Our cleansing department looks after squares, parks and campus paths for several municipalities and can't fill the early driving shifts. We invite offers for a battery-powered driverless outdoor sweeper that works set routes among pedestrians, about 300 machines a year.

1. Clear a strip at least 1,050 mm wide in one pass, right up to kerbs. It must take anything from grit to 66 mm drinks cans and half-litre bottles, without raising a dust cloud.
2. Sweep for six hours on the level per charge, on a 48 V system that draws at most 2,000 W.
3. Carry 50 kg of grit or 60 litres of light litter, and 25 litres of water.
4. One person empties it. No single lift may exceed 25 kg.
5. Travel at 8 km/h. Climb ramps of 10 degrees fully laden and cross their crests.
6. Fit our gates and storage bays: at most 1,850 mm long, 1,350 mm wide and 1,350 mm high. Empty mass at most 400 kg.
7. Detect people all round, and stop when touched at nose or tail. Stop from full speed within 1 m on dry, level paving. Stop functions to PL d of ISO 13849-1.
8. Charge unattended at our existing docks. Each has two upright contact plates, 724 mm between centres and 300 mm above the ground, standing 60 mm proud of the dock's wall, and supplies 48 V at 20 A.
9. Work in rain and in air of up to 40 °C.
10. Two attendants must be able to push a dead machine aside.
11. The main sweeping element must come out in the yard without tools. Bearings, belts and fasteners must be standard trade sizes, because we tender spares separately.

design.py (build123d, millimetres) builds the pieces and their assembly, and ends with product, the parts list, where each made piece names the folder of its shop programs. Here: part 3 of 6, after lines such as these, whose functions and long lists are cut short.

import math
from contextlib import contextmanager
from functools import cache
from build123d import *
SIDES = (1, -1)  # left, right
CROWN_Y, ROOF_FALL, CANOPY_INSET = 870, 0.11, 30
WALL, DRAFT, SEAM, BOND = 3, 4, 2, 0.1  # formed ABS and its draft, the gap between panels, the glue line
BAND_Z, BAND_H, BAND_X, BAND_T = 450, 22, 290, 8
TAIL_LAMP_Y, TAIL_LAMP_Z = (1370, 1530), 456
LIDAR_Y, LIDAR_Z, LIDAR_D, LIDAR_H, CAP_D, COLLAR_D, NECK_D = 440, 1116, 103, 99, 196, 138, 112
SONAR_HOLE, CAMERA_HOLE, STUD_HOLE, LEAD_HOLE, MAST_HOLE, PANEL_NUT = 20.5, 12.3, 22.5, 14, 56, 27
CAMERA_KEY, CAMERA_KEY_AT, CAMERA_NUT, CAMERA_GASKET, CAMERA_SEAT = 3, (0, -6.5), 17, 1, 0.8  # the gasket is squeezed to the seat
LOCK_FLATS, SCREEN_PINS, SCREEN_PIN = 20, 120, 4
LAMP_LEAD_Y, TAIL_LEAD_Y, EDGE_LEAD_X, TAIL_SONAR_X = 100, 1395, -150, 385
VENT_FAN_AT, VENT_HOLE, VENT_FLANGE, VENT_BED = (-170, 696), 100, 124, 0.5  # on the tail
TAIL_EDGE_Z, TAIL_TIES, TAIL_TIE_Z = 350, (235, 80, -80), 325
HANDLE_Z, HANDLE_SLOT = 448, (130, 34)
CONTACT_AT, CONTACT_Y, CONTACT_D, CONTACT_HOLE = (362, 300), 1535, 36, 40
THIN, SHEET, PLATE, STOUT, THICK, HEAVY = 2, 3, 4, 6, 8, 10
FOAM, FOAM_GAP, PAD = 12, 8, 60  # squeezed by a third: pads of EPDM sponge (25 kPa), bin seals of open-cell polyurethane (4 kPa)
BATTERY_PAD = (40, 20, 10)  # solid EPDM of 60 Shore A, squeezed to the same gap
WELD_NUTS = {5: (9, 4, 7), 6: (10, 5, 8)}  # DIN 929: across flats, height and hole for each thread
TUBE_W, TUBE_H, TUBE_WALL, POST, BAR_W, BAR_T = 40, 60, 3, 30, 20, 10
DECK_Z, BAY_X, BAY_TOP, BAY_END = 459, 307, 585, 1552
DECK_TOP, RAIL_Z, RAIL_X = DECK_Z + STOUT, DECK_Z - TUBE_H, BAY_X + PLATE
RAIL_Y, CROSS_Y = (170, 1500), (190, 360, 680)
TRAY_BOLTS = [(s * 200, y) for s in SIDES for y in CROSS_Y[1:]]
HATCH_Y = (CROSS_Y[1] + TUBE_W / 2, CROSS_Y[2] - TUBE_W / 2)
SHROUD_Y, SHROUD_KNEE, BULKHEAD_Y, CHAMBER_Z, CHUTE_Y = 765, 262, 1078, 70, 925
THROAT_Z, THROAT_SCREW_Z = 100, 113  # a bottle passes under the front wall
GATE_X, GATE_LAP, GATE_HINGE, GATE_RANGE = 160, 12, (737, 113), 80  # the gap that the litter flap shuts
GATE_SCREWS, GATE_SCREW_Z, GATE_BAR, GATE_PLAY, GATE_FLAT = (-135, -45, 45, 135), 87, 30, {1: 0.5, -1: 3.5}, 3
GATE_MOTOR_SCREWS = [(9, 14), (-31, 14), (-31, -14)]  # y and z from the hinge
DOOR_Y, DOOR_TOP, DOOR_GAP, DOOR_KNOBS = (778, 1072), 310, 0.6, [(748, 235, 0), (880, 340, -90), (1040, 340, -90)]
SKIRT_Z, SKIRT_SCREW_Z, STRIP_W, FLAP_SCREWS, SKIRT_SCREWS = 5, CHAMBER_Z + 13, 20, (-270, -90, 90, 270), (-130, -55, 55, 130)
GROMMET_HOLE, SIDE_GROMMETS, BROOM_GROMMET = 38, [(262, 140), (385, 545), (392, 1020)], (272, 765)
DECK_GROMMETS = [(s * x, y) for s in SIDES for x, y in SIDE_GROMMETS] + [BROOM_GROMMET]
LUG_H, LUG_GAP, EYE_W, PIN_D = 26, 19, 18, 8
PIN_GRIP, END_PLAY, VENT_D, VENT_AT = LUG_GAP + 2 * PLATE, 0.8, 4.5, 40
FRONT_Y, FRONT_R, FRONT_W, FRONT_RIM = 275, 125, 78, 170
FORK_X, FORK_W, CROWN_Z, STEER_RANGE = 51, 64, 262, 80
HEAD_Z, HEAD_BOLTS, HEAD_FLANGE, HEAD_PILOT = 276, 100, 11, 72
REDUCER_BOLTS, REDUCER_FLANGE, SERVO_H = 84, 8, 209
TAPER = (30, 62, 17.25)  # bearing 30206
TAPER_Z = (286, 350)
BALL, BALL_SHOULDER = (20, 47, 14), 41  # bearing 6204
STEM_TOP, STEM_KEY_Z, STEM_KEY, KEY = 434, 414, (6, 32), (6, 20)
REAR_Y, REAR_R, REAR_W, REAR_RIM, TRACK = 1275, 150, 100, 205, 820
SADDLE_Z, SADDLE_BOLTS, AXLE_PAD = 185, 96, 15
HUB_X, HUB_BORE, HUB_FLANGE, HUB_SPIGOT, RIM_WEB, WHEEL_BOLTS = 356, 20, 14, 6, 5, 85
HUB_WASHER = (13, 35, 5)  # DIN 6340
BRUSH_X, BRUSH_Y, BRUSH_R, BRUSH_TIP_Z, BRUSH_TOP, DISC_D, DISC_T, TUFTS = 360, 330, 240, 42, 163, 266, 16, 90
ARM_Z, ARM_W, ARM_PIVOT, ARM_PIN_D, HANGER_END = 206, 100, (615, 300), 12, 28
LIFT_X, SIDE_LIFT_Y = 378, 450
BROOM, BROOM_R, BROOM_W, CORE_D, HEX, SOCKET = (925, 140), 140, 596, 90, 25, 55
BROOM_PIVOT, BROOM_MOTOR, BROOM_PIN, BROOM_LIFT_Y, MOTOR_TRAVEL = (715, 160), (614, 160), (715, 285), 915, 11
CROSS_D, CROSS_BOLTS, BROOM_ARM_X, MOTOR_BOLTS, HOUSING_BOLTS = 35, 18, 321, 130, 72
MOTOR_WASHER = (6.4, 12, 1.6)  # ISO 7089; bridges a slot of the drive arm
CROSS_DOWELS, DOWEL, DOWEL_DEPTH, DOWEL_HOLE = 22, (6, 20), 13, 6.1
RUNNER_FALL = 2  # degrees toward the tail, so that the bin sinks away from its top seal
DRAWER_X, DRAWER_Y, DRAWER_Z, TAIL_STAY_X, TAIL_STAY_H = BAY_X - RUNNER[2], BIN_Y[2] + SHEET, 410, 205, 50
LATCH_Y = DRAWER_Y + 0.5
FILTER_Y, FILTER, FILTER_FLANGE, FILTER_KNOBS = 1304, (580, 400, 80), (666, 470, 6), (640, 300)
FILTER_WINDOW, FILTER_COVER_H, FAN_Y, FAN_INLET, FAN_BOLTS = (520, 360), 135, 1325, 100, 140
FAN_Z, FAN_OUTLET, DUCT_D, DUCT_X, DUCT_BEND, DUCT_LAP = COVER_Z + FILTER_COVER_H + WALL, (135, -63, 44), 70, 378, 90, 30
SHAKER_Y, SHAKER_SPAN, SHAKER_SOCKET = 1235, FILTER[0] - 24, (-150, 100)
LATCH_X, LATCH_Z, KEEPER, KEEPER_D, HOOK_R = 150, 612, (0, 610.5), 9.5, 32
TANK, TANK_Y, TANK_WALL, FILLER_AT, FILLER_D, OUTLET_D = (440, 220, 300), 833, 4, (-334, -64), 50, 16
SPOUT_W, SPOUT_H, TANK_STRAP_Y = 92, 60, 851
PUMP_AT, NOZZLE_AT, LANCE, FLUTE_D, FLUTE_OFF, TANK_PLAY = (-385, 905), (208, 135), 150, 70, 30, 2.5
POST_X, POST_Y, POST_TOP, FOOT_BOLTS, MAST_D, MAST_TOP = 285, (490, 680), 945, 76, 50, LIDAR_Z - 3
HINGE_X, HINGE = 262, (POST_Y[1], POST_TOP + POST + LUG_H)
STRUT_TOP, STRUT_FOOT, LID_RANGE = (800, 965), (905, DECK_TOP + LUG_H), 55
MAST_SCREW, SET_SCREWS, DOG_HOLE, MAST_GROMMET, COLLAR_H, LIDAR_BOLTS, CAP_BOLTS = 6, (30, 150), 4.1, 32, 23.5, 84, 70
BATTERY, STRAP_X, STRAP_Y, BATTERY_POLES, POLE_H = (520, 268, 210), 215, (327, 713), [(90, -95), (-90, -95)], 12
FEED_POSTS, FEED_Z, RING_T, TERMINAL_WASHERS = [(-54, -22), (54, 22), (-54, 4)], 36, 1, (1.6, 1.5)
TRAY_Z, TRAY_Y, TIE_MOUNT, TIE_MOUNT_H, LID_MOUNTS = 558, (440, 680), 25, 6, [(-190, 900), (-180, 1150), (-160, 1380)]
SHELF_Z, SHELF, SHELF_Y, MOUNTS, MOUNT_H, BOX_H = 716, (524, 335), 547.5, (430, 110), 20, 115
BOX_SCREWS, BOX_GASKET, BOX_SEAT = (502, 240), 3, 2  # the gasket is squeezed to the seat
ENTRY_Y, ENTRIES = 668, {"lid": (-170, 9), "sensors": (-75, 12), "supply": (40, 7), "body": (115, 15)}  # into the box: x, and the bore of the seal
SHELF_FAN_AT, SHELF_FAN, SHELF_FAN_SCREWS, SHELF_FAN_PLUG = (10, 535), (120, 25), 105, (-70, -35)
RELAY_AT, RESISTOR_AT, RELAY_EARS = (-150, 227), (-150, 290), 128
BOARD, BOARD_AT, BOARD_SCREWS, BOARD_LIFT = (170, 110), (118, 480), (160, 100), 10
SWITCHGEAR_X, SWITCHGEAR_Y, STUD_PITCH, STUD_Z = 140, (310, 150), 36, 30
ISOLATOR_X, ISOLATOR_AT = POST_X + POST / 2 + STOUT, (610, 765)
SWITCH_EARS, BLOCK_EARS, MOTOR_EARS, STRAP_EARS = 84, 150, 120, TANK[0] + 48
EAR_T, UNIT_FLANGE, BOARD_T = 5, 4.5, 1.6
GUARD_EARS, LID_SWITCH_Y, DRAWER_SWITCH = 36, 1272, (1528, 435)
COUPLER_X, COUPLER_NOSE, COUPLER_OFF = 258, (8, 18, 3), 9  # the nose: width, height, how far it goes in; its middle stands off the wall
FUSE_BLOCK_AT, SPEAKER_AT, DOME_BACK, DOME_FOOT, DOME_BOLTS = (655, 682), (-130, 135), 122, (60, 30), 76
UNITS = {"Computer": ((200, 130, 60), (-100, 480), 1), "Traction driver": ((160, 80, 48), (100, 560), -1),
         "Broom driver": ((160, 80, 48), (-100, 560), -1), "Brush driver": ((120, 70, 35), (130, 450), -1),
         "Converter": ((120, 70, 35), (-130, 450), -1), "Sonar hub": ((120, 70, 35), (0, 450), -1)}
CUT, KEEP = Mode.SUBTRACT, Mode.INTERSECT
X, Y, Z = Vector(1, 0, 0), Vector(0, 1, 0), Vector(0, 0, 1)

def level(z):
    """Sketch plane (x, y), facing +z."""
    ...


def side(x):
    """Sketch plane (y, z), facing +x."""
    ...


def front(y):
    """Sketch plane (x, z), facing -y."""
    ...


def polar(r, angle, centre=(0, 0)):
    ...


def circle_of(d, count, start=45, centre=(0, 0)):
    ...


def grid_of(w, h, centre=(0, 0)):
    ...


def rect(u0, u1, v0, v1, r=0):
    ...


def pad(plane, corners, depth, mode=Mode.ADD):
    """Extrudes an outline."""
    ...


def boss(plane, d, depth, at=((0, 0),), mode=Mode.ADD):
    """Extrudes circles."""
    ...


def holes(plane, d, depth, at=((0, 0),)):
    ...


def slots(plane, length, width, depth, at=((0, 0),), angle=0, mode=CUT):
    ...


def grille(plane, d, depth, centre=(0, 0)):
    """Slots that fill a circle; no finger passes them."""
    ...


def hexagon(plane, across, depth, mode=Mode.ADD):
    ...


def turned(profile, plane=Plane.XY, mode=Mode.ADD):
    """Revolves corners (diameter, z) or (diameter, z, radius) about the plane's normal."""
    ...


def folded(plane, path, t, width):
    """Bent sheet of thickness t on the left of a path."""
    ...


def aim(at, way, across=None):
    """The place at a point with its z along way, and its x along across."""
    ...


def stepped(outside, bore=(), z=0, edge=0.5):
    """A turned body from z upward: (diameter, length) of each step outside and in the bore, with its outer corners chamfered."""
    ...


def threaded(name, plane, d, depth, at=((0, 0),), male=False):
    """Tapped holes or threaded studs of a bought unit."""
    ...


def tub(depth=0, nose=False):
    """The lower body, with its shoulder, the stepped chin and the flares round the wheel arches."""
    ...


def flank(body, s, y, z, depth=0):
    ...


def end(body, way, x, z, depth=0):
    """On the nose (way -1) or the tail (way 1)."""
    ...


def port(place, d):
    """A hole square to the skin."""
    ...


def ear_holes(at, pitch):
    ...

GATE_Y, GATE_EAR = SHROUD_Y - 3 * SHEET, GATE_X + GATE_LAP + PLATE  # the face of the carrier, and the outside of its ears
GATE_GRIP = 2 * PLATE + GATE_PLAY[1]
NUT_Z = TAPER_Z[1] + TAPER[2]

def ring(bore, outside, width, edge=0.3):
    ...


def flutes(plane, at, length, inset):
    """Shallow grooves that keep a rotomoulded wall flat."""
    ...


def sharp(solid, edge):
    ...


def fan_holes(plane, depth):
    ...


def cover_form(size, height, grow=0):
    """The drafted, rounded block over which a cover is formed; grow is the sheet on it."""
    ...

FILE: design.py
def formed_cover(size, height, flange, clipped=0):
    """A cover with a flange, whose rear corners may be clipped."""
    x, y = flange[0] / 2, flange[1] / 2
    rear = [(x, y - clipped), (x - clipped, y), (clipped - x, y), (-x, y - clipped)] if clipped else [(x, y), (-x, y)]
    add(cover_form(size, height, WALL))
    add(cover_form(size, height), mode=CUT)
    pad(level(0), [(-x, -y), (x, -y), *rear], height + 10, KEEP)


FILTER_ROOM, BOX_ROOM = (FILTER[0] + 26, FILTER[1] + 26), (SHELF[0] - 46, SHELF[1] - 30)
FEEDTHROUGH = aim((SHAKER_SOCKET[0], -FILTER_ROOM[1] / 2 - WALL, 0), -Y) * Rot(-DRAFT * FILTER_COVER_H / (FILTER_COVER_H + WALL), 0, 0) * Pos(0, SHAKER_SOCKET[1])


def make_filter_cover():
    with BuildPart() as cover:
        formed_cover(FILTER_ROOM, FILTER_COVER_H, FILTER_FLANGE, 28)
        holes(level(0), 7, WALL, grid_of(*FILTER_KNOBS))
        fan_holes(level(FILTER_COVER_H), WALL)
        port(FEEDTHROUGH, STUD_HOLE)
    return cover.part


def make_filter():
    (w, l, h), (fw, fl, ft) = FILTER, FILTER_FLANGE
    with BuildPart() as panel:
        pad(level(0), rect(-fw / 2, fw / 2, -fl / 2, fl / 2, 45), ft)
        pad(level(0), rect(-w / 2, w / 2, -l / 2, l / 2, 15), h)
        holes(level(0), 7, ft, grid_of(*FILTER_KNOBS))
        threaded("Filter", level(h), 5, -10, ear_holes((0, SHAKER_Y - FILTER_Y), SHAKER_SPAN))
        for z, count in ((0, 23), (h, 22)):  # pleats
            with Locations((0, 0, z)), GridLocations(23, 0, count, 1):
                Box(8, l - 44, 2 * h - 10, mode=CUT)
    return panel.part


def make_fan():
    x, y, z = FAN_OUTLET
    with BuildPart() as fan:
        boss(level(0), 200, 80)
        pad(level(0), rect(0, x, y - 37, y + 37), 80)
        boss(side(x), DUCT_D, DUCT_LAP + 4, [(y, z)])
        holes(level(12), 184, 64)
        pad(level(12), rect(0, x - 4, y - 29, y + 29), 64, CUT)
        holes(side(x - 10), DUCT_D - 8, 2 * DUCT_LAP, [(y, z)])
        holes(level(0), FAN_INLET, 12)
        boss(level(80), 90, 50)
        holes(level(76), 12.1, 30)
        threaded("Fan", level(0), 5, 11, circle_of(FAN_BOLTS, 4))
        sockets("Fan")
    return fan.part


DUCT_ENDS = [aim((FAN_OUTLET[0] + 4, FAN_Y + FAN_OUTLET[1], FAN_Z + FAN_OUTLET[2]), X, Z), Pos(DUCT_X, FAN_Y + FAN_OUTLET[1], DECK_TOP + 15) * Rot(0, 0, 90)]


def make_exhaust_hose():
    """Leads the fan's air past the electrics, through the deck and out by the left wheel arch."""
    a, b = (place.position for place in DUCT_ENDS)
    with BuildPart() as hose:
        with BuildLine() as path:
            FilletPolyline(a, (b.X, b.Y, a.Z), b, radius=DUCT_BEND)
        with BuildSketch(Plane(DUCT_ENDS[0])) as section:
            Circle(DUCT_D / 2 + THIN)
            Circle(DUCT_D / 2 - 0.2, mode=CUT)
        sweep(section.sketch, path.line)
    return hose.part


def make_exhaust_stub():
    return ring(DUCT_D - 2 * THIN, DUCT_D, STOUT + 15 + DUCT_LAP, 0)


def make_hose_clip():
    r = DUCT_D / 2 + THIN
    with BuildPart() as clip:
        stepped([(2 * r + 1.6, 12)], [(2 * r - 0.2, 12)], 8, 0)
        pad(level(8), rect(r + 0.2, r + 10, -11, 11, 3), 12)
    return clip.part


def make_impeller():
    with BuildPart() as wheel:
        stepped([(160, 3), (12, 32.9)], z=70, edge=0)
        with Locations((0, 0, 44)), PolarLocations(62, 12):
            Box(34, 2, 52, rotation=(0, 0, 35))
    return wheel.part


def tank_body(inset=0):
    """Its spout brings the filler out to the right flank, ahead of the open lid and away from the electrics."""
    (w, l, h), spout = (v - 2 * inset for v in TANK), SPOUT_W / 2 - inset
    with BuildPart() as body:
        pad(level(inset), rect(-w / 2, w / 2, -l / 2, l / 2), h)
        pad(level(inset + h), rect(FILLER_AT[0] - spout, 0, FILLER_AT[1] - spout, FILLER_AT[1] + spout), 2 * inset - SPOUT_H)
        hollow = lambda e: abs(e.center().X + w / 2) < 1e-3 and abs(e.center().Y - FILLER_AT[1]) < spout + 1 and e.center().Z > TANK[2] - SPOUT_H - 1
        fillet([e for e in body.edges().filter_by(Axis.X) if abs(e.center().Y - FILLER_AT[1] - spout) < 1e-3 and e.center().Z < h - 1], 12 - inset)
        fillet([e for e in body.edges() if hollow(e)], 6 + inset)
        fillet([e for e in body.edges() if sharp(body.part, e)], 12 - inset)
        flutes(level(0), grid_of(TANK[0] / 3, TANK[1] + 2 * FLUTE_OFF), TANK[2], inset)
    return body.part


OUTLET = (-60, 34)  # y and z on the tank's right wall


def make_tank():
    outside, room = tank_body(), tank_body(TANK_WALL)
    with BuildPart() as tank:
        add(outside)
        add(room, mode=CUT)
        holes(level(TANK[2]), FILLER_D, -10, [FILLER_AT])
        holes(side(-TANK[0] / 2), OUTLET_D, 10, [OUTLET])
    return tank.part


def make_tank_strap():
    x, h, toe = TANK[0] / 2 + TANK_PLAY, TANK[2] + FOAM_GAP, STRAP_EARS / 2 + 12
    with BuildPart() as strap:
        folded(front(PAD / 2), [(-toe, 0), (-x, 0), (-x, h), (x, h), (x, 0), (toe, 0)], SHEET, PAD)
        holes(level(0), 7, SHEET, ear_holes((0, 0), STRAP_EARS))
    return strap.part


def plug(d, head, height, bore, name=None):
    """A rubber fitting whose neck is squeezed in the tank's wall, and whose barb spreads behind it."""
    neck, barb = d + 1.5, -TANK_WALL - 1
    with BuildPart() as piece:
        turned([(bore, -14), (d - 2, -14), (d + 4, barb), (neck, barb), (neck, 0), (head, 0), (head, height, 1), (bore, height)])
        if name:
            sockets(name)
    return piece.part


def make_nozzle():
    """A lance that hangs from the deck, with a push-in fitting on top."""
    with BuildPart() as lance:
        turned([(0, -LANCE), (6, -LANCE), (14, 8 - LANCE), (14, 20 - LANCE), (10, 20 - LANCE), (10, -6), (18, -6), (18, 0), (0, 0)])
        threaded("Nozzle", level(0), 12, 22, male=True)
        holes(level(22), 4, -LANCE - 12)
        holes(level(-LANCE), 1, 12)
        sockets("Nozzle")
    return lance.part


def footed_motor(name, d, length):
    """A small motor lying along x on a foot with two holes."""
    with BuildPart() as motor:
        pad(level(0), rect(-MOTOR_EARS / 2 - 8, MOTOR_EARS / 2 + 8, -20, 20, 6), EAR_T)
        boss(side(-length / 2), d, length, [(0, d / 2 + 2)])
        pad(side(length / 2 - 28), rect(-d / 2 - 1, d / 2 + 1, 0, d + 3, 8), 28)
        holes(level(0), 5.5, EAR_T, ear_holes((0, 0), MOTOR_EARS))
        sockets(name)
    return motor.part


# ======== Electrics and sensors
# Sockets: the plug's width and height (0 if round), how deep it goes in, and how far the socket stands out
PLUGS = {"JST XH 2": (7.3, 5.7, 5, 3), "Micro-Fit 2x2": (6.9, 6.9, 6, 3), "RJ45": (13.5, 13, 13, 2), "USB-A": (16, 8, 12, 2),  # only inside the box
         "Deutsch 2": (11, 16, 14, 3), "Deutsch 4": (15.5, 16, 14, 3), "Deutsch 6": (20, 16, 14, 3), "Deutsch 8": (24.5, 16, 14, 3),
         "Superseal 2": (14, 13, 12, 6), "SMA": (8, 0, 4, 2), "M5 2": (7, 0, 5, 3), "M5 4": (7, 0, 5, 3), "M8 3": (11, 0, 7, 3), "M8 4": (11, 0, 7, 1),
         "M8 6": (11, 0, 7, 1), **{f"M12 {pins}": (15, 0, 9, 2) for pins in (5, 8, 12, 17)}, "M12 power": (18, 0, 9, 3),
         "lead": (14, 0, 0, 10), "fitting": (8, 0, 0, 6), "ferrule": (8, 0, 0, 4)}
DTP = {"amps": 25, "mm2": 6}
# Those of each bought unit: plug, place and way out
CAMERA_JACK, STUD_JACK, BUTTON_JACK = {"": ("SMA", (0, 0, -22), -Z)}, {"": ("SMA", (0, 0, -16), -Z)}, {"": ("M8 4", (0, 0, -36), -Z)}
LIDAR_JACKS = {"": ("M12 8", (-6, 0, 0), -Z), "supply": ("M5 2", (10, 0, 0), -Z)}
SOCKETS = {
    "Computer": {"supply": ("Micro-Fit 2x2", (76, 65, 46), Y), "speaker": ("JST XH 2", (76, 65, 22), Y), "screen": ("USB-A", (-68, 65, 24), Y),
                 "vent": ("JST XH 2", (-44, 65, 24), Y), "lidar": ("RJ45", (12, 65, 24), Y), "dome": ("RJ45", (38, 65, 24), Y),
                 **{name: ("SMA", (x, 65, 48), Y) for name, x in (("satellite", -78), ("radio", -60), ("rear", -42), ("right", -2), ("vision", 16), ("front", 34), ("left", 52))}},
    "Traction driver": {"supply": ("Deutsch 2", (-20, 22, 48), Z), "phases": ("Deutsch 4", (10, -22, 48), Z), "feedback": ("M12 8", (45, -22, 48), Z),
                        "chopper": ("Superseal 2", (15, 22, 48), Z), "enable": ("M8 4", (-50, 26, 48), Z), "bus in": ("M8 3", (52, 25, 48), Z), "bus out": ("M8 3", (-52, 0, 48), Z)},
    "Broom driver": {"supply": ("Deutsch 2", (-20, 22, 48), Z), "phases": ("Deutsch 4", (-25, -22, 48), Z), "feedback": ("M12 5", (10, -22, 48), Z),
                     "enable": ("M8 4", (30, 26, 48), Z), "bus in": ("M8 3", (52, 0, 48), Z), "bus out": ("M8 3", (-52, 25, 48), Z)},
    "Brush driver": {"supply": ("Deutsch 2", (12, -18, 35), Z), "motors": ("Deutsch 6", (-25, -18, 35), Z), "enable": ("M8 4", (0, 18, 35), Z),
                     "bus in": ("M8 3", (-30, 18, 35), Z), "bus out": ("M8 3", (32, 18, 35), Z)},
    "Converter": {"supply": ("Deutsch 2", (-25, -10, 35), Z), "out": ("Superseal 2", (25, -10, 35), Z)},
    "Sonar hub": {"left": ("M12 17", (28, -18, 35), Z), "right": ("M12 12", (-28, -18, 35), Z), "bus in": ("M8 4", (0, 18, 35), Z), "bus out": ("M8 3", (25, 18, 35), Z)},
    "Safety relay": {"board": ("Deutsch 6", (-36, 14, 36), Z), "outputs": ("Deutsch 8", (-36, -14, 36), Z), "guards": ("M12 12", (-4, -14, 36), Z),
                     "buttons": ("M12 8", (6, 14, 36), Z), "contactor": ("Deutsch 4", (36, -10, 36), Z)},
    "Fuse block": {name: ("Deutsch 2", (x, -36, 18), -Y) for name, x in (("traction", -48), ("broom", -20), ("brush", 4), ("converter", 22), ("steering", 40))},
    "Battery": {"bus in": ("M8 3", (-40, -115, 0), Z), "bus out": ("M8 3", (0, -115, 0), Z), "charge": ("Deutsch 2", (42, -115, 0), Z)},
    "Steering drive": {"supply": ("M12 power", (-45, 0, 191), -X), "bus in": ("M8 3", (0, 32, 191), Y)},
    "Transaxle": {"windings": ("lead", (243, -130, 12), X), "sensors": ("lead", (243, -108, 24), X), "brake": ("lead", (243, -118, -20), X)},
    "Broom motor": {"windings": ("lead", (46, 28, -40), (46, 28, 0)), "sensors": ("lead", (46, 28, -62), (46, 28, 0))},
    "Pump": {"": ("Superseal 2", (-30, 0, 50), Z), "inlet": ("fitting", (45, 16, 38), X), "left": ("fitting", (45, 0, 24), X), "right": ("fitting", (45, -16, 24), X)},
    "Brush gearmotor": {"": ("Superseal 2", (0, 36, 75), Y)}, "Actuator": {"": ("M12 5", (0, 39, -120), -Z)}, "Broom actuator": {"": ("M12 5", (0, 58, -33), Y)},
    "Guard switch": {"": ("M5 4", (0, 0, 0), -Z)}, "Feedthrough": {"outside": ("M12 power", (0, 0, 4), Z), "inside": ("M12 power", (0, 0, -16), -Z)},
    "Shaker": {"": ("Superseal 2", (-44, 0, 30), -X)}, "Fan": {"": ("Superseal 2", (0, -44, 117), -Y)},
    "Contactor": {"": ("Deutsch 4", (-20, 0, 72), Z)}, "Speaker": {"": ("Superseal 2", (0, 43, 14), Z)}, "Brake resistor": {"": ("lead", (0, 20, 11), Y)},
    "Flap motor": {"": ("Superseal 2", (-19, -62, 16), Z)}, "Shelf fan": {"": ("M5 2", (*SHELF_FAN_PLUG, 0), Z)}, "Vent fan": {"": ("M5 2", (0, 45.5, -22), Y)},
    "Drawer socket": {"": ("M8 6", (0, 0, 0), -Z)}, "Drawer plug": {"": ("M8 6", (-12, 24, 8), -X)},
    "Lidar base": LIDAR_JACKS, "Dome sensor": LIDAR_JACKS, "Sonar": {"": ("M5 2", (0, -4, -22), -Z)},
    "Camera": CAMERA_JACK, "Vision camera": CAMERA_JACK, "Side camera": CAMERA_JACK, "Satellite antenna": STUD_JACK, "Radio antenna": STUD_JACK,
    "Screen": {"": ("M8 4", (0, 0, -16), -Z)}, "Stop button": BUTTON_JACK, "Reset button": BUTTON_JACK, "Charging contact": {"": ("ferrule", (0, 0, -16), -Z)},
    "Nozzle": {"": ("fitting", (0, 0, 22), Z)}, "Tank outlet": {"": ("fitting", (0, 0, 14), Z)},
    **{name: {"": ("M5 4", skin.origin + skin.z_dir * BOND, -skin.z_dir)} for name, skin in (
        ("Lamp strip", Plane(flank(tub, 1, LAMP_LEAD_Y, BAND_Z))), ("Tail strip", Plane(flank(tub, 1, TAIL_LEAD_Y, TAIL_LAMP_Z))),
        ("Safety edge", Plane(end(tub, -1, EDGE_LEAD_X, BAND_Z))), ("Tail edge", Plane(end(tub, 1, EDGE_LEAD_X, TAIL_EDGE_Z))))}}


def sockets(piece):
    """Adds a unit's sockets, glands and hose fittings."""
    for kind, at, way in SOCKETS[piece].values():
        w, h, depth, proud = PLUGS[kind]
        mouth = Plane(aim(at, way)).offset(proud)
        for grow, length, mode in ((1.5, proud + 2, Mode.ADD), (0.2, depth, CUT))[:1 + bool(depth)]:
            if h:
                pad(mouth, rect(-w / 2 - grow, w / 2 + grow, -h / 2 - grow, h / 2 + grow), -length, mode)
            else:
                boss(mouth, w + 2 * grow, -length, mode=mode)
        if depth:  # the contacts
            boss(mouth.offset(-1), min(w, h or w) / 3, -depth)
        if kind == "fitting":
            holes(mouth, 4, -proud - 4)


# Bridges for cable ties in the tray, by harness: place, and the way the bundle runs
TRAY_TIES = {"supply": [(225, 615, X), (-30, 615, X), (-172, 458, Y)], "motors": [(-10, 650, X), (90, 650, X), (190, 660, Y)], "hoses": [(-125, 455, X), (190, 455, X)],
             "body": [tie for s in SIDES for tie in ((s * 150, 535, X), (s * 250, 535, X), (s * 240, 458, Y))],
             "sensors": [(-250, 580, X), (-110, 580, X), (250, 580, X), (0, 458, Y)], "buttons": [(-205, 458, Y), (-225, 640, Y)],
             "relay": [(-95, 458, Y), (-60, 458, Y)]}


def make_cable_tray():
    x = POST_X - POST / 2
    with BuildPart() as tray:
        pad(level(0), rect(-x, x, *TRAY_Y, 6), THIN)
        for u, v, along in (tie for lane in TRAY_TIES.values() for tie in lane):
            turn = X.get_angle(along)
            slots(level(0), 12, 5, THIN, circle_of(15, 2, turn + 90, (u, v)), turn)
        grille(level(0), SHELF_FAN[0] - 6, THIN, SHELF_FAN_AT)
        holes(level(0), 4.5, THIN, grid_of(SHELF_FAN_SCREWS, SHELF_FAN_SCREWS, SHELF_FAN_AT))
        holes(level(0).shift_origin((*SHELF_FAN_AT, 0)), LEAD_HOLE, THIN, [SHELF_FAN_PLUG])
    return tray.part


def fan_wheel(bore, z, depth):
    """Hollows a fan's frame from z upward, behind a finger guard, and adds hub and blades."""
    holes(level(z + THIN), bore, depth)
    grille(level(z), bore - 2, THIN)
    boss(level(z), 0.4 * bore, 22)
    with Locations((0, 0, z + 13)), PolarLocations(bore / 3, 7):
        Box(0.3 * bore, 18, 1.5, rotation=(50, 0, 0))


def make_shelf_fan():
    """Hangs under the cable tray and blows up at the shelf and its drivers, which then run about 10 K over the air round them."""
    (size, depth), (x, y) = SHELF_FAN, SHELF_FAN_PLUG
    with BuildPart() as fan:
        pad(level(0), rect(-size / 2, size / 2, -size / 2, size / 2, 6), -depth)
        pad(level(0), rect(x - 8, x + 16, y - 8, y + 8, 3), -12)
        fan_wheel(size - 4, -depth, depth)
        threaded("Shelf fan", level(0), 4, -8, grid_of(SHELF_FAN_SCREWS, SHELF_FAN_SCREWS))
        sockets("Shelf fan")
    return fan.part


def make_vent_fan():
    """Blows outside air in under the canopy; it leaves downward round the edge of the deck."""
    with BuildPart() as fan:
        stepped([(VENT_HOLE - 9, 18), (VENT_HOLE - 1, 12), (VENT_FLANGE, 14)], z=-30, edge=1.5)
        fan_wheel(80, -30, 32)
        for k in range(-3, 4):  # louvres, which fall outward
            y, half = 11 * k, round(math.sqrt(42**2 - (11 * k) ** 2))
            pad(side(-half), [(y, 3), (y + 8, 3), (y - 2, 15), (y - 10, 15)], 2 * half, CUT)
        sockets("Vent fan")
    return fan.part


def make_tie_mount():
    half = TIE_MOUNT / 2
    with BuildPart() as mount:
        pad(level(0), rect(-half, half, -half, half), 1.5)
        pad(level(0), rect(-6, 6, -4, 4), TIE_MOUNT_H)
        pad(level(1.5), rect(-3.5, 3.5, -4, 4), 2.5, CUT)
    return mount.part


def make_battery():
    w, l, h = BATTERY
    with BuildPart() as pack:
        pad(level(-h), rect(-w / 2, w / 2, -l / 2, l / 2, 8), h)
        boss(level(0), 16, POLE_H, BATTERY_POLES)
        threaded("Battery", level(POLE_H), 6, -14, BATTERY_POLES)
        sockets("Battery")
        for s in SIDES:  # grips
            pad(level(0), rect(s * 160 - 14, s * 160 + 14, -55, 55, 8), -22, CUT)
    return pack.part


def make_battery_strap():
    with BuildPart() as strap:
        pad(level(0), rect(-15, 15, STRAP_Y[0] - 10, STRAP_Y[1] + 10, 4), THICK)
        holes(level(0), 6.6, THICK, [(0, y) for y in STRAP_Y])
    return strap.part


def make_shelf():  # base and heat sink of the electronics box
    with BuildPart() as shelf:
        pad(level(0), rect(-SHELF[0] / 2, SHELF[0] / 2, SHELF_Y - SHELF[1] / 2, SHELF_Y + SHELF[1] / 2, 20), STOUT)
        holes(level(0), 6.6, STOUT, grid_of(*MOUNTS, (0, sum(POST_Y) / 2)))
        holes(level(0), GROMMET_HOLE, STOUT, [(x, ENTRY_Y) for x, _ in ENTRIES.values()])
        holes(level(0), 4, STOUT, grid_of(*BOX_SCREWS, (0, SHELF_Y)) + [p for name in UNITS for p in unit_screws(name)])
        holes(level(0), 3, STOUT, grid_of(*BOARD_SCREWS, BOARD_AT))
    return shelf.part


def make_box_cover():
    with BuildPart() as cover:
        formed_cover(BOX_ROOM, BOX_H, SHELF)
        holes(level(0), 4.5, WALL, grid_of(*BOX_SCREWS))
    return cover.part


def make_box_gasket():  # closed-cell EPDM sponge
    (x, y), (u, v) = (w / 2 for w in SHELF), (w / 2 + WALL for w in BOX_ROOM)
    with BuildPart() as gasket:
        pad(level(0), rect(-x, x, -y, y, 20), BOX_GASKET)
        pad(level(0), rect(-u, u, -v, v, 29), BOX_GASKET, CUT)
        holes(level(0), 4.5, BOX_GASKET, grid_of(*BOX_SCREWS))
    return gasket.part


def make_body_board():
    with BuildPart() as board:
        pad(level(0), rect(-BOARD[0] / 2, BOARD[0] / 2, -BOARD[1] / 2, BOARD[1] / 2), BOARD_T)
        holes(level(0), 3.2, BOARD_T, grid_of(*BOARD_SCREWS))
    return board.part


def unit_screws(name, placed=True):
    (w, l, _), at, _ = UNITS[name]
    return grid_of(w - 12, l - 16, at if placed else (0, 0))

def cased_unit(name):
    """A finned case on a base flange."""
    (w, l, h), _, _ = UNITS[name]
    with BuildPart() as unit:
        pad(level(0), rect(-w / 2, w / 2, -l / 2, l / 2, 4), UNIT_FLANGE)
        pad(level(0), rect(-w / 2 + 12, w / 2 - 12, -l / 2, l / 2, 3), h)
        with Locations((0, 0, 4 + h / 2)), GridLocations(w - 24, 8, 2, int(l / 8) - 1):
            Box(10, 4, h, mode=CUT)
        holes(level(0), 4.5, UNIT_FLANGE, unit_screws(name, False))
        sockets(name)
    return unit.part


def switchgear(name):
    """An insulating base with two M6 posts, one behind the other."""
    pad(level(0), rect(-50, 50, -14, 14, 6), EAR_T)
    pad(level(0), rect(-34, 34, -30, 30, 5), STUD_Z - 6)
    boss(level(0), 16, STUD_Z, circle_of(STUD_PITCH, 2, 90))
    threaded(name, level(STUD_Z), 6, -14, circle_of(STUD_PITCH, 2, 90))
    holes(level(0), 5.5, EAR_T, ear_holes((0, 0), SWITCH_EARS))


def make_main_fuse():
    with BuildPart() as fuse:
        switchgear("Main fuse")
        pad(level(0), rect(-7, 7, -7, 7, 1), STUD_Z + 4)
    return fuse.part


def make_isolator():
    with BuildPart() as switch:
        switchgear("Isolator")
        boss(level(0), 14, 62)
        pad(level(62), rect(-28, 28, -6, 6, 4), 20)
    return switch.part


def make_contactor():
    with BuildPart() as contactor:
        switchgear("Contactor")
        pad(level(0), rect(-32, 32, -8.5, 8.5, 3), 72)
        pad(level(0), rect(-32, -9, -11, 11, 3), 72)
        sockets("Contactor")
    return contactor.part


def eared_case(name, width, height):
    """A potted case with two ears."""
    half = RELAY_EARS / 2
    with BuildPart() as case:
        pad(level(0), rect(-half - 8, half + 8, -14, 14, 6), EAR_T)
        pad(level(0), rect(9 - half, half - 9, -width / 2, width / 2, 4), height)
        holes(level(0), 5.5, EAR_T, ear_holes((0, 0), RELAY_EARS))
        sockets(name)
    return case.part


def make_drawer_socket():
    """The fixed half of the coupler by which the tail panel's sensors are joined as the drawer shuts."""
    w, h, depth = COUPLER_NOSE
    with BuildPart() as socket:
        pad(level(0), rect(-24, 24, -11, 11, 4), PLATE)
        pad(level(0), rect(-12, 12, -11, 11, 2), 16)
        pad(front(11), rect(-h / 2 - 0.5, h / 2 + 0.5, COUPLER_OFF - w / 2 - 0.5, COUPLER_OFF + w / 2 + 0.5), depth, CUT)
        holes(level(0), 4.5, PLATE, ear_holes((0, 0), GUARD_EARS))
        sockets("Drawer socket")
    return socket.part


def make_drawer_plug():
    (w, h, depth), nose = COUPLER_NOSE, BAY_X - COUPLER_OFF - COUPLER_X
    with BuildPart() as piece:
        pad(level(0), rect(-24, 24, -8, 12, 4), EAR_T)
        pad(level(0), rect(-12, 12, 6, nose + 6, 2), 16)
        pad(level(0), rect(-h / 2, h / 2, nose - w / 2, nose + w / 2, 2), DRAWER_SWITCH[0] + 11 - depth - DRAWER_Y)
        chamfer(piece.edges().group_by(Axis.Z)[0], 1.5)
        holes(level(0), 4.5, EAR_T, ear_holes((0, 0), GUARD_EARS))
        sockets("Drawer plug")
    return piece.part


def make_isolator_plate():  # on the left posts, where a hand reaches the isolator and the fuses once the lid is open
    (y, z), top = FUSE_BLOCK_AT, ISOLATOR_AT[1] + 32
    with BuildPart() as plate:
        pad(side(0), [(POST_Y[0] - 5, top, 6), (POST_Y[0] - 5, top - 64, 6), (y - 85, z - 36, 6), (y + 85, z - 36, 6), (y + 85, z + 36, 6), (POST_Y[1] + 5, top, 6)], STOUT)
        holes(side(0), 5, STOUT, ear_holes(ISOLATOR_AT, SWITCH_EARS) + ear_holes(FUSE_BLOCK_AT, BLOCK_EARS))
    return plate.part


def terminal_boot(ways):
    """Grips a post, and covers its screw and the ring terminals that leave along x."""
    with BuildPart() as boot:
        turned([(0, -5), (18.6, -5), (18.6, 11, 2), (0, 11)])
        for s in ways:
            pad(side(0), rect(-6.5, 6.5, -2.5, 11, 3), s * 20)
        for s in ways:
            pad(side(0), rect(-5, 5, -1, 9.5, 2), s * 20, CUT)
        holes(level(-5), 15.2, 14.5)
    return boot.part


def make_guard_switch():
    with BuildPart() as switch:
        pad(level(0), rect(-24, 24, -11, 11, 4), PLATE)
        pad(level(0), rect(-12, 12, -11, 11, 2), 10)
        holes(level(0), 4.5, PLATE, ear_holes((0, 0), GUARD_EARS))
        sockets("Guard switch")
    return switch.part


def make_guard_magnet():
    with BuildPart() as magnet:
        pad(level(0), rect(-12, 12, -11, 11, 2), 6)
    return magnet.part


def make_fuse_block():
    with BuildPart() as block:
        pad(level(0), rect(-83, 83, -14, 14, 6), EAR_T)
        pad(level(0), rect(-67, 67, -36, 36, 5), 30)
        with Locations((0, 0, 30)), GridLocations(14, 0, 5, 1):
            Box(5, 19, 16)
        boss(level(0), 16, FEED_Z, FEED_POSTS)
        threaded("Fuse block", level(FEED_Z), 6, -14, FEED_POSTS)
        sockets("Fuse block")
        holes(level(0), 5.5, EAR_T, ear_holes((0, 0), BLOCK_EARS))
    return block.part


def make_speaker():
    with BuildPart() as speaker:
        pad(level(0), rect(-50, 50, -12, 12, 6), EAR_T)
        turned([(0, 0), (56, 0), (68, 40), (62, 40), (20, 26), (0, 30)])
        pad(level(0), rect(-10, 10, 0, 53, 2), 14)
        sockets("Speaker")
        holes(level(0), 5.5, EAR_T, ear_holes((0, 0), SWITCH_EARS))
    return speaker.part


def snap_in(name, hole, head):
    """A sensor with a bezel outside the panel and three sprung barbs behind it, of which one catches on any formed wall up to 5.5 thick."""
    barbs = [(d, -WALL - behind) for behind in (2.7, 1.7, 0.7) for d in (hole + 0.7, hole - 0.4)]
    with BuildPart() as sensor:
        turned([(0, -22), (hole - 2, -22), (hole - 0.6, -9), *barbs, (hole - 0.4, 0.1), (head[0][0], 0.1), *head])
        sockets(name)
    return sensor.part


def make_sonar():
    return snap_in("Sonar", SONAR_HOLE, [(25, 2), (20, 4.5), (16, 4.5), (16, 3.5), (0, 3.5)])


def camera(name, head):
    """A nut on its M12 neck draws the head onto a gasket; a key in a notch of the panel keeps the horizon level."""
    with BuildPart() as piece:
        turned([(0, 0), (head[0][0], 0), *head])
        threaded(name, level(0), 12, -22, male=True)
        boss(level(0), CAMERA_KEY - 0.3, -WALL, [CAMERA_KEY_AT])
        sockets(name)
    return piece.part


def make_camera():
    return camera("Camera", [(25, 4), (21, 6), (15, 6), (15, 4), (8, 6), (0, 6.5)])


def make_vision_camera():
    return camera("Vision camera", [(20, 1.5), (12, 2), (10, 0.5), (0, 1)])


def make_side_camera():
    return camera("Side camera", [(27, 19), (22, 25), (16, 25), (10, 29), (0, 30)])


def make_camera_gasket():
    with BuildPart() as gasket:
        boss(level(0), 20, CAMERA_GASKET)
        holes(level(0), CAMERA_HOLE, CAMERA_GASKET)
        holes(level(0), CAMERA_KEY, CAMERA_GASKET, [CAMERA_KEY_AT])
    return gasket.part


def panel_stud(name, bore=0):
    """The M22 neck by which a fitting is nutted to a panel."""
    threaded(name, level(0), 22, -16, male=True)
    if bore:
        holes(level(-30), bore, 60)


def stud_fitting(name, profile, body=0):
    with BuildPart() as fitting:
        turned([(0, 0), *profile])
        panel_stud(name)
        if body:
            boss(level(-16), 20, -body)
        sockets(name)
    return fitting.part


def make_screen():
    with BuildPart() as screen:
        pad(level(0), rect(-90, 90, -35, 35, 8), 12)
        pad(level(11), rect(-80, 80, -26, 26, 2), 1, CUT)
        panel_stud("Screen")
        for at in ear_holes((0, 0), SCREEN_PINS):  # keep it level
            turned([(0, 0), (SCREEN_PIN, 0), (SCREEN_PIN, -7), (SCREEN_PIN - 1, -8), (0, -8)], Plane((*at, 0)))
        sockets("Screen")
    return screen.part


def make_lock():
    with BuildPart() as lock:
        turned([(0, 0), (30, 0), (26, 5), (0, 5)])
        panel_stud("Lock", 14.1)
        for s in SIDES:
            pad(level(0), rect(s * LOCK_FLATS / 2, s * STUD_HOLE, -10, 10), -16, CUT)
    return lock.part


def make_lock_barrel():
    with BuildPart() as barrel:
        stepped([(14, 30.1), (20, 3)], z=-25, edge=0)
        pad(level(8), rect(-18, 18, -3, 3, 2), 14)
        boss(level(8), 16, 14)
        pad(level(22), rect(-4, 4, -1, 1), -12, CUT)  # for the key
        pad(level(-25), rect(-3, 3, -3, 3), -2.8)
        threaded("Lock barrel", level(-27.8), 4, 10)
    return barrel.part


def make_lock_cam():
    """A hook round the keeper, straight under the lock: a pull on the lid passes through the axis and can't turn it."""
    with BuildPart() as cam:
        pad(level(-25), [(-9, 10, 8), (*polar(HOOK_R + 19, -115), 6), (*polar(HOOK_R + 16, -82), 40), (*polar(HOOK_R + 19, -52), 8), (9, 10, 8)], -3)
        with BuildSketch(level(-25)):
            SlotArc(Edge.make_three_point_arc(*(polar(HOOK_R, a) for a in (-87, -120, -160))), KEEPER_D + 2.5)
        extrude(amount=-3, dir=Z, mode=CUT)
        pad(level(-25), rect(-3.05, 3.05, -3.05, 3.05), -3, CUT)
    return cam.part


def make_dome_sensor():
    """From its back face; the dome looks out through the ring."""
    reach = DOME_BACK - CANOPY_INSET + 30
    with BuildPart() as sensor:
        turned([(0, 0), (96, 0, 3), (96, 60, 3), (72, 60), (72, reach, 35.9), (0, reach)])
        threaded("Dome sensor", level(0), 4, 8, circle_of(DOME_BOLTS, 4))
        sockets("Dome sensor")
    return sensor.part


def make_lidar_base():
    with BuildPart() as base:
        stepped([(LIDAR_D, 24)], edge=1)
        threaded("Lidar base", level(0), 4, 9, circle_of(LIDAR_BOLTS, 3, 90))
        sockets("Lidar base")
    return base.part


def make_lidar_head():
    with BuildPart() as head:
        stepped([(LIDAR_D - 3, LIDAR_H - 32), (LIDAR_D + 3, 8)], z=24, edge=1)
        threaded("Lidar head", level(LIDAR_H), 4, -7, circle_of(CAP_BOLTS, 3, 90))
    return head.part


def make_strut():
    """The gas strut's cylinder, about its eye."""
    with BuildPart() as strut:
        pad(side(-5), [(-7, -50), (7, -50), (8, 8, 7.5), (-8, 8, 7.5)], 10)
        stepped([(19, 350)], [(8.1, 335), (0, 15)], -400, 1)
        holes(side(-5), PIN_D + 0.1, 10)
    return strut.part


def make_strut_rod():
    with BuildPart() as rod:
        boss(side(-EYE_W / 2), 18, EYE_W)
        boss(level(0), 8, 400)
        holes(side(-EYE_W / 2), PIN_D + 0.1, EYE_W)
    return rod.part


def make_handle():
    """A pocket pull in the tail panel, with a lip for the fingers."""
    w, h = HANDLE_SLOT
    with BuildPart() as pull:
        slots(level(0.1), w + 12, h + 10, 2, mode=Mode.ADD)
        slots(level(0.1), w - 0.3, h - 0.3, -28, mode=Mode.ADD)
        slots(level(3), w - 6, h - 6, -28)
        pad(level(2.1), rect(h / 2 - w / 2, w / 2 - h / 2, h / 2 - 10, h / 2 - 2), -3)
    return pull.part


# ======== Standard parts
HEADS = {"ISO4762": {3: (5.5, 3, 2.5), 4: (7, 4, 3), 5: (8.5, 5, 4), 6: (10, 6, 5), 8: (13, 8, 6), 10: (16, 10, 8)},
         "ISO7380": {4: (7.6, 2.2, 2.5), 5: (9.5, 2.75, 3), 6: (10.5, 3.3, 4), 10: (17.5, 5.5, 6)}}


def screw(standard, d, length):
    across, height, key = HEADS[standard][d]
    crown = [(across, 0.9 * height), (0.9 * across, height)] if standard == "ISO4762" else [(across, 0.15 * height), (0.85 * across, 0.6 * height), (0.5 * across, height)]
    with BuildPart() as piece:
        turned([(0, -length), (d - 1, -length), (d, 0.5 - length), (d, 0), (across, 0), *crown, (0, height)])
        hexagon(level(height), key, -0.55 * height, CUT)
    return piece.part


def make_locking_screw():
    plain = screw("ISO4762", 6, 12)
    with BuildPart() as piece:
        add(plain)
        threaded("Locking screw", level(0), 6, -12, male=True)
    return piece.part


def make_terminal_screw():
    (plain, spring), bolt = TERMINAL_WASHERS, screw("ISO7380", 6, 14)
    with BuildPart() as piece:
        stepped([(12, plain)], edge=0.2)
        stepped([(12, spring)], z=plain, edge=0.4)
        with Locations((0, 0, plain + spring)):
            add(bolt)
        threaded("Terminal screw", level(0), 6, plain + spring - 13.5, male=True)
    return piece.part


def make_dowel():
    with BuildPart() as dowel:
        stepped([DOWEL])
    return dowel.part


def make_set_screw():
    with BuildPart() as piece:
        turned([(0, -30), (3.4, -30), (4, -29.7), (4, 0), (0, 0)])
        threaded("Set screw", level(0), 6, -27, male=True)
        hexagon(level(0), 3, -3, CUT)
    return piece.part


def nut(name, d, across, height, collar=0):
    with BuildPart() as piece:
        hexagon(level(0), across, height)
        boss(level(0), across - 1, height + collar)
        threaded(name, level(0), d, height + collar)
    return piece.part


def weld_nut(d):
    across, height, hole = WELD_NUTS[d]
    with BuildPart() as piece:
        hexagon(level(0), across, height)
        boss(level(0), hole - 0.05, -0.7)
        threaded(f"Weld nut M{d}", level(-0.7), d, height + 0.7)
    return piece.part


def e_clip(groove, outside, t):
    with BuildPart() as clip:
        stepped([(outside, t)], [(groove, t)], edge=0)
        pad(level(0), rect(0, outside, -0.425 * groove, 0.425 * groove), t, CUT)
    return clip.part


def standoff(name, d, across, length, stud):
    with BuildPart() as piece:
        hexagon(level(0), across, length)
        threaded(name, level(0), d, -stud, male=True)
        threaded(name, level(length), d, -2.3 * d)
    return piece.part


def make_rubber_mount():
    with BuildPart() as mount:
        boss(level(0), 25, MOUNT_H)
        threaded("Rubber mount", level(0), 6, -8, male=True)
        threaded("Rubber mount", level(MOUNT_H), 6, -8)
    return mount.part


def make_buffer():
    with BuildPart() as buffer:
        turned([(0, 0), (24, 0), (20, MOUNT_H), (0, MOUNT_H)])
        threaded("Buffer", level(0), 6, -8, male=True)
    return buffer.part


def knob_screw(name, length, d=6):
    with BuildPart() as knob:
        turned([(0, 0), (2 * d + 1, 0), (2 * d + 1, 8), (4 * d, 10), (4 * d, 20, 2), (0, 20)])
        holes(level(8), d - 1, 14, circle_of(4 * d + 2, 8))
        threaded(name, level(0), d, -length, male=True)
    return knob.part


def grommet(hole, bore=None):
    with BuildPart() as piece:
        stepped([(hole + 6, 2.5), (hole, STOUT), (hole + 6, 2.5)], [(bore or hole - 6, STOUT + 5)], -2.5, 0.8)
    return piece.part


# ======== Places, bodies, joins and the order of assembly
PLACES, BODIES, JOINS, STEPS = {}, {"frame": []}, [], [[]]
SCREW_NAMES = {"ISO4762": "Cap screw", "ISO7380": "Button screw"}


def copy_of(name, place, body="frame", **joins):
    """One more copy of a piece, joined to others: weld="Rail-1"."""
    PLACES.setdefault(name, []).append(place)
    copy = f"{name}-{len(PLACES[name])}"
    BODIES.setdefault(body, []).append(copy)
    for kind, others in joins.items():
        JOINS.extend([copy, other, kind] for other in ([others] if isinstance(others, str) else others))
    return copy


def step(copies, way, **more):
    """way is the move, or the moves, from its place until it is clear."""
    STEPS[-1].append({"put": copies, **({"path": way} if isinstance(way, list) else {"from": way.normalized(), "travel": round(way.length)} if way else {}), **more})


def put(name, place, way=None, body="frame", **joins):
    copy = copy_of(name, place, body, **joins)
    step([copy], way)
    return copy


def out(place, distance):
    return Plane(place).z_dir * distance


@contextmanager
def group(name, way):
    STEPS.append([])
    yield
    steps = STEPS.pop()
    STEPS[-1].append({"group": name, "steps": steps})
    step(["@" + name], way)


def screws(standard, d, length, plane, at=((0, 0),), way=1, body="frame", reach=5):  # all get thread locker, which is no piece
    """Screws whose heads bear on a plane; way -1 puts the heads behind it."""
    plane = Plane(plane) if isinstance(plane, Location) else plane
    places = [aim(plane.from_local_coords(p), plane.z_dir * way) for p in at]
    step([copy_of(f"{SCREW_NAMES[standard]} M{d}x{length}", p, body) for p in places], plane.z_dir * way * (length + reach))


def weld_nuts(d, plane, at, on, way=1, body="frame", path=None):
    """Nuts that stand on a plane, or with way -1 behind it."""
    plane = Plane(plane) if isinstance(plane, Location) else plane
    step([copy_of(f"Weld nut M{d}", aim(plane.from_local_coords(p), plane.z_dir * way), body, weld=on) for p in at], path or plane.z_dir * way * 160)


def across(x, at, s=1):
    """On an axis along x through (y, z); its z points to side s and its x to the tail."""
    return aim((x, *at), X * s, Y)


def lugs(x, at, up, on, body="frame"):
    for s in SIDES:
        put("Lug", Pos(x + s * (LUG_GAP + PLATE) / 2, *at) * Rot(0 if up > 0 else 180, 0, 0), Z * up * 40, body, weld=on)


def pin(x, at, s, body="frame", clip_way=Y, beyond=(), lug=None):
    """A clevis pin that goes in from side s, and its clip against the far lug; beyond are the moves that bring it there."""
    place = aim((x + s * PIN_GRIP / 2, *at), X * -s, -clip_way)
    put("Clevis pin", place, [X * s * 36, *beyond], body)
    put("Pin clip", place * Pos(0, 0, PIN_GRIP + END_PLAY + 0.05), clip_way * 15, lug or body)


def ball_bearing(place, way, inner, outer, **joins):
    step([copy_of("Bearing inner ring", place, inner), copy_of("Bearing outer ring", place, outer, **joins)], way)


def end_screw(place, body):
    put("End washer", place, out(place, 10), body)
    put("Locking screw", place * Pos(0, 0, THIN), out(place, 17), body)


def hand(s):
    return "left" if s > 0 else "right"


def turned_for(s, z):
    """For a piece of the left side that is turned over for the right, about its middle plane at z."""
    return Pos(0, 0, z) * Rot(0, 90 - 90 * s, 0)


LIFT_TOP, LIFT_FOOT = DECK_Z - LUG_H, ARM_Z + PLATE + LUG_H
BROOM_ANCHOR = (BROOM_LIFT_Y, LIFT_TOP)
BROOM_WAY, RUNNER_WAY = (Vector(0, *BROOM_ANCHOR) - Vector(0, *BROOM_PIN)).normalized(), Vector(0, *polar(1, -RUNNER_FALL))


# Where each skirt lies on its wall: place, the wall's thickness, its screws and its clamp strip
SKIRT_SEATS = {"front": (aim((0, SHROUD_Y - SHEET, THROAT_SCREW_Z), -Y), SHEET, FLAP_SCREWS, "Flap strip"),
               "rear": (aim((0, BULKHEAD_Y + SHEET, SKIRT_SCREW_Z), Y), SHEET, FLAP_SCREWS, "Flap strip"),
               **{hand(s): (aim((s * RAIL_X, BROOM[0], SKIRT_SCREW_Z), X * s), PLATE, SKIRT_SCREWS, "Skirt strip") for s in SIDES}}


def skirt_nuts(where, wall):
    place, t, spots, _ = SKIRT_SEATS[where]
    weld_nuts(5, place * Pos(0, 0, -t), [(u, 0) for u in spots], wall, -1, path=[out(place, -10), -Z * 160])


def hang_skirt(name, where):
    place, _, spots, clamp = SKIRT_SEATS[where]
    for layer, t in ((name, SHEET), (clamp, THIN)):
        put(layer, place, [out(place, 2), -Z * 150])
        place = place * Pos(0, 0, t)
    screws("ISO7380", 5, 12 if where in ("front", "rear") else 16, place, [(u, 0) for u in spots])


def gate_wall(s):
    """The inner face of a flap bracket."""
    return s * (GATE_EAR + GATE_PLAY[s])


def fit_litter_flap():
    body, seat, (y, z) = "litter flap", aim((0, GATE_Y, GATE_SCREW_Z), Y), GATE_HINGE
    with group(body, [-Y * 3, -Z * 150]):
        put("Flap carrier", Pos(), body=body)
        put("Litter flap", seat, Y * 20, body)
        put("Litter strip", seat * Pos(0, 0, SHEET), Y * 20, body)
        screws("ISO7380", 5, 10, seat * Pos(0, 0, SHEET + THIN), [(u, 0) for u in GATE_SCREWS], body=body)
    head = across(GATE_EAR - PLATE, GATE_HINGE)
    put("Flap pin", head, -X * 20)
    put("Pin clip", head * Pos(0, 0, GATE_GRIP + END_PLAY + 0.05), -Y * 15)
    motor = Pos(gate_wall(-1) - PLATE, y, z)
    step([copy_of("Flap motor", motor), copy_of("Flap shaft", motor, body)], [-X * 20, -Z * 150])
    screws("ISO7380", 4, 10, side(gate_wall(-1)), [(y + u, z + v) for u, v in GATE_MOTOR_SCREWS])


def weld_chassis():
    """Built upside down on the deck."""
    deck = put("Deck", Pos(0, 0, DECK_Z))
    middle = RAIL_Z + TUBE_H / 2
    rails = [put("Rail", aim((s * (RAIL_X + TUBE_W / 2), RAIL_Y[0], middle), Y, X), -Z * 80, weld=deck) for s in SIDES]
    tubes = [put("Cross tube", aim((-RAIL_X, y, middle), X, -Y), -Z * 80, weld=[*rails, deck]) for y in CROSS_Y]
    put("Steering plate", Pos(0, FRONT_Y, RAIL_Z - HEAVY), -Z * 40, weld=tubes[:2])
    for x, y in TRAY_BOLTS:
        put("Tray pad", Pos(x, y, RAIL_Z - HEAVY), -Z * 40, weld=tubes[CROSS_Y.index(y)])
    walls = [put(f"{hand(s).title()} side plate", Pos(x, 0, 0), -Z * 250, weld=rail) for s, x, rail in zip(SIDES, (BAY_X, -RAIL_X), rails)]
    with group("front wall", [Y * 30, -Z * 600]):
        shroud = put("Shroud", Pos(), weld=walls)
        skirt_nuts("front", shroud)
        for s in SIDES:
            put("Flap bracket", Pos(gate_wall(s) + s * PLATE / 2, *GATE_HINGE), -Y * 30, weld=shroud)
    skirt_nuts("left", walls[0])
    for y, z, _ in DOOR_KNOBS:
        put("Weld nut M6", across(-BAY_X, (y, z)), [X * 30, -Z * 400], weld=walls[1])
    for s, wall in zip(SIDES, walls):
        put(f"{hand(s).title()} cheek", Pos(), [X * -s * 30, -Z * 500], weld=wall)
    with group("rear wall", [Y * 30, -Z * 560]):
        skirt_nuts("rear", put("Bulkhead", Pos(0, BULKHEAD_Y, 0), weld=walls))
    for s, wall in zip(SIDES, walls):
        put("Contact bracket", turned_for(s, CONTACT_AT[1]), X * s * 100, weld=wall)
    with group("filter floor", Z * 40):
        floor = put("Filter floor", Pos(), weld=walls)
        weld_nuts(6, level(BAY_TOP), grid_of(*FILTER_KNOBS, (0, FILTER_Y)), floor, -1)
    put("Keeper", aim((KEEPER[0], LATCH_Y, KEEPER[1]), -Y), Y * 20, weld=floor)
    for s, rail in zip(SIDES, rails):
        x = s * (RAIL_X + TUBE_W / 2)
        post = put("Axle post", Pos(x, REAR_Y, SADDLE_Z + HEAVY), X * s * 160, weld=rail)
        put("Saddle", Pos(x, REAR_Y, SADDLE_Z), -Z * 40, weld=post)
        lugs(s * LIFT_X, (SIDE_LIFT_Y, LIFT_TOP), -1, deck)
        hanger = put("Hanger", Pos(x + s * TUBE_W, ARM_PIVOT[0], ARM_PIVOT[1] - HANGER_END), X * s * 100, weld=[rail, deck])
        put("Pivot tube", across(s * BRUSH_X, ARM_PIVOT), X * s * 120, weld=hanger)
        lugs(s * HINGE_X, STRUT_FOOT, 1, deck)
        put("Tank stop", aim((-TANK[1] / 2, TANK_Y + s * ((TANK[1] + BAR_T) / 2 + TANK_PLAY), DECK_TOP + BAR_W / 2), X, Z), Z * 40, weld=deck)
    lugs(LIFT_X, BROOM_ANCHOR, -1, deck)
    put("Exhaust stub", Pos(DUCT_X, FAN_Y + FAN_OUTLET[1], DECK_Z), Z * 20, weld=deck)
    for at in DECK_GROMMETS:
        put("Grommet", Pos(*at, DECK_Z), Z * 20)
    put("Inlet seal", aim((0, BULKHEAD_Y + SHEET, 0), Y), Y * 30, glue="Bulkhead-1")
    put("Inlet lip", aim((0, BULKHEAD_Y, 0), -Y), [-Y * 20, -Z * 450], glue="Bulkhead-1")
    put("Top seal", Pos(0, 0, BAY_TOP - FOAM), [-Z * 10, Y * 500], glue=floor)


def fit_battery_tray():
    with group("battery tray", -Z * 380):
        tray = put("Battery tray", Pos())
        corners = grid_of(2 * STRAP_X, BATTERY[1] - BATTERY_PAD[1] - 8, (0, sum(HATCH_Y) / 2))
        step([copy_of("Battery pad", Pos(*at, DECK_TOP - BATTERY[2] - FOAM_GAP), glue=tray) for at in corners], Z * 160)
    screws("ISO4762", 8, 12, level(RAIL_Z - HEAVY - SHEET), TRAY_BOLTS, -1, reach=380)


def fit_traction():
    axle = (REAR_Y, REAR_R)
    step([copy_of("Transaxle", Pos(0, *axle)), *(copy_of("Half shaft", across(s * HUB_X, axle, s), f"{hand(s)} wheel") for s in SIDES)], -Z * 200)
    for s in SIDES:
        body, hub, wheel = f"{hand(s)} wheel", across(s * HUB_X, axle, s), across(s * TRACK / 2, axle, s)
        screws("ISO4762", 10, 25, level(SADDLE_Z - AXLE_PAD), circle_of(SADDLE_BOLTS, 2, 90, (s * (RAIL_X + TUBE_W / 2), REAR_Y)), -1)
        put("Wheel hub", hub, X * s * 100, body)
        put("Hub washer", wheel * Pos(0, 0, HUB_SPIGOT), X * s * 30, body)
        put("Hub nut", wheel * Pos(0, 0, HUB_SPIGOT + HUB_WASHER[2]), X * s * 30, body)
        step([copy_of("Rear rim", wheel, body), copy_of("Rear tyre", wheel, body)], X * s * 130)
        screws("ISO4762", 10, 20, wheel * Pos(0, 0, RIM_WEB), circle_of(WHEEL_BOLTS, 4), body=body)


def fit_steering():
    at = lambda z: Pos(0, FRONT_Y, z)
    axle = (FRONT_Y, FRONT_R)
    with group("steering unit", -Z * 260):
        head = put("Steering head", at(HEAD_Z))
        for z, way in zip(TAPER_Z, (-Z, Z)):
            seat = at(z + TAPER[2] / 2) * aim(way * TAPER[2] / 2, -way)
            step([copy_of("Taper cup", seat, press=head), copy_of("Taper cone", seat, "fork")], way * 70)
        put("Lip seal", at(HEAD_Z + 1), -Z * 20, press=head)
    screws("ISO4762", 8, 20, at(RAIL_Z - HEAVY - HEAD_FLANGE), circle_of(HEAD_BOLTS, 4, 0), -1)
    with group("fork", -Z * 180):
        crown = put("Fork crown", at(CROWN_Z), body="fork")
        put("Stem", at(CROWN_Z), Z * 30, "fork", weld=crown)
        for s in SIDES:
            put("Fork leg", Pos(s * (FORK_X + HEAVY / 2), *axle), -Z * 30, "fork", weld=crown)
    put("Locknut", at(NUT_Z), Z * 80, "fork")
    put("Stem key", at(STEM_KEY_Z) * Pos(9, 0, 0), [X * 8, Z * 100], "fork")
    step([copy_of("Steering drive", at(RAIL_Z)), copy_of("Steering output", at(RAIL_Z), "fork")], Z * 100)
    screws("ISO4762", 6, 16, at(RAIL_Z + REDUCER_FLANGE), grid_of(REDUCER_BOLTS, REDUCER_BOLTS))
    with group("front wheel", -Z * 200):
        step([copy_of("Front rim", across(0, axle), "front wheel"), copy_of("Front tyre", across(0, axle), "front wheel")], None)
        for s in SIDES:
            ball_bearing(across(s * (FRONT_W / 2 - BALL[2]), axle, s), X * s * 40, "fork", "front wheel", press="Front rim-1")
            if s > 0:
                put("Front axle", across(0, axle), -X * 110, "fork")
        for s in SIDES:
            put("Spacer", across(s * FRONT_W / 2, axle, s), X * s * 20, "fork")
    for s in SIDES:
        screws("ISO7380", 10, 25, across(s * (FORK_X + HEAVY), axle, s), body="fork")


def fit_actuator(name, x, y, foot_z):
    step([copy_of("Actuator", Pos(x, y, LIFT_TOP), f"{name} actuator"), copy_of("Actuator rod", Pos(x, y, foot_z), f"{name} rod")], -Z * 60)
    pin(x, (y, LIFT_TOP), 1 if x > 0 else -1, clip_way=-Y)


def motor_screws(way):
    """The front (-1) or the rear (1) pair that clamps the broom motor in its slots."""
    seat, at = across(BROOM_ARM_X + THICK, BROOM_MOTOR), [p for p in circle_of(MOTOR_BOLTS, 4) if p[0] * way > 0]
    step([copy_of("Motor washer", seat * Pos(*p), "broom arms") for p in at], X * 10)
    screws("ISO4762", 6, 20, seat * Pos(0, 0, MOTOR_WASHER[2]), at, body="broom arms")
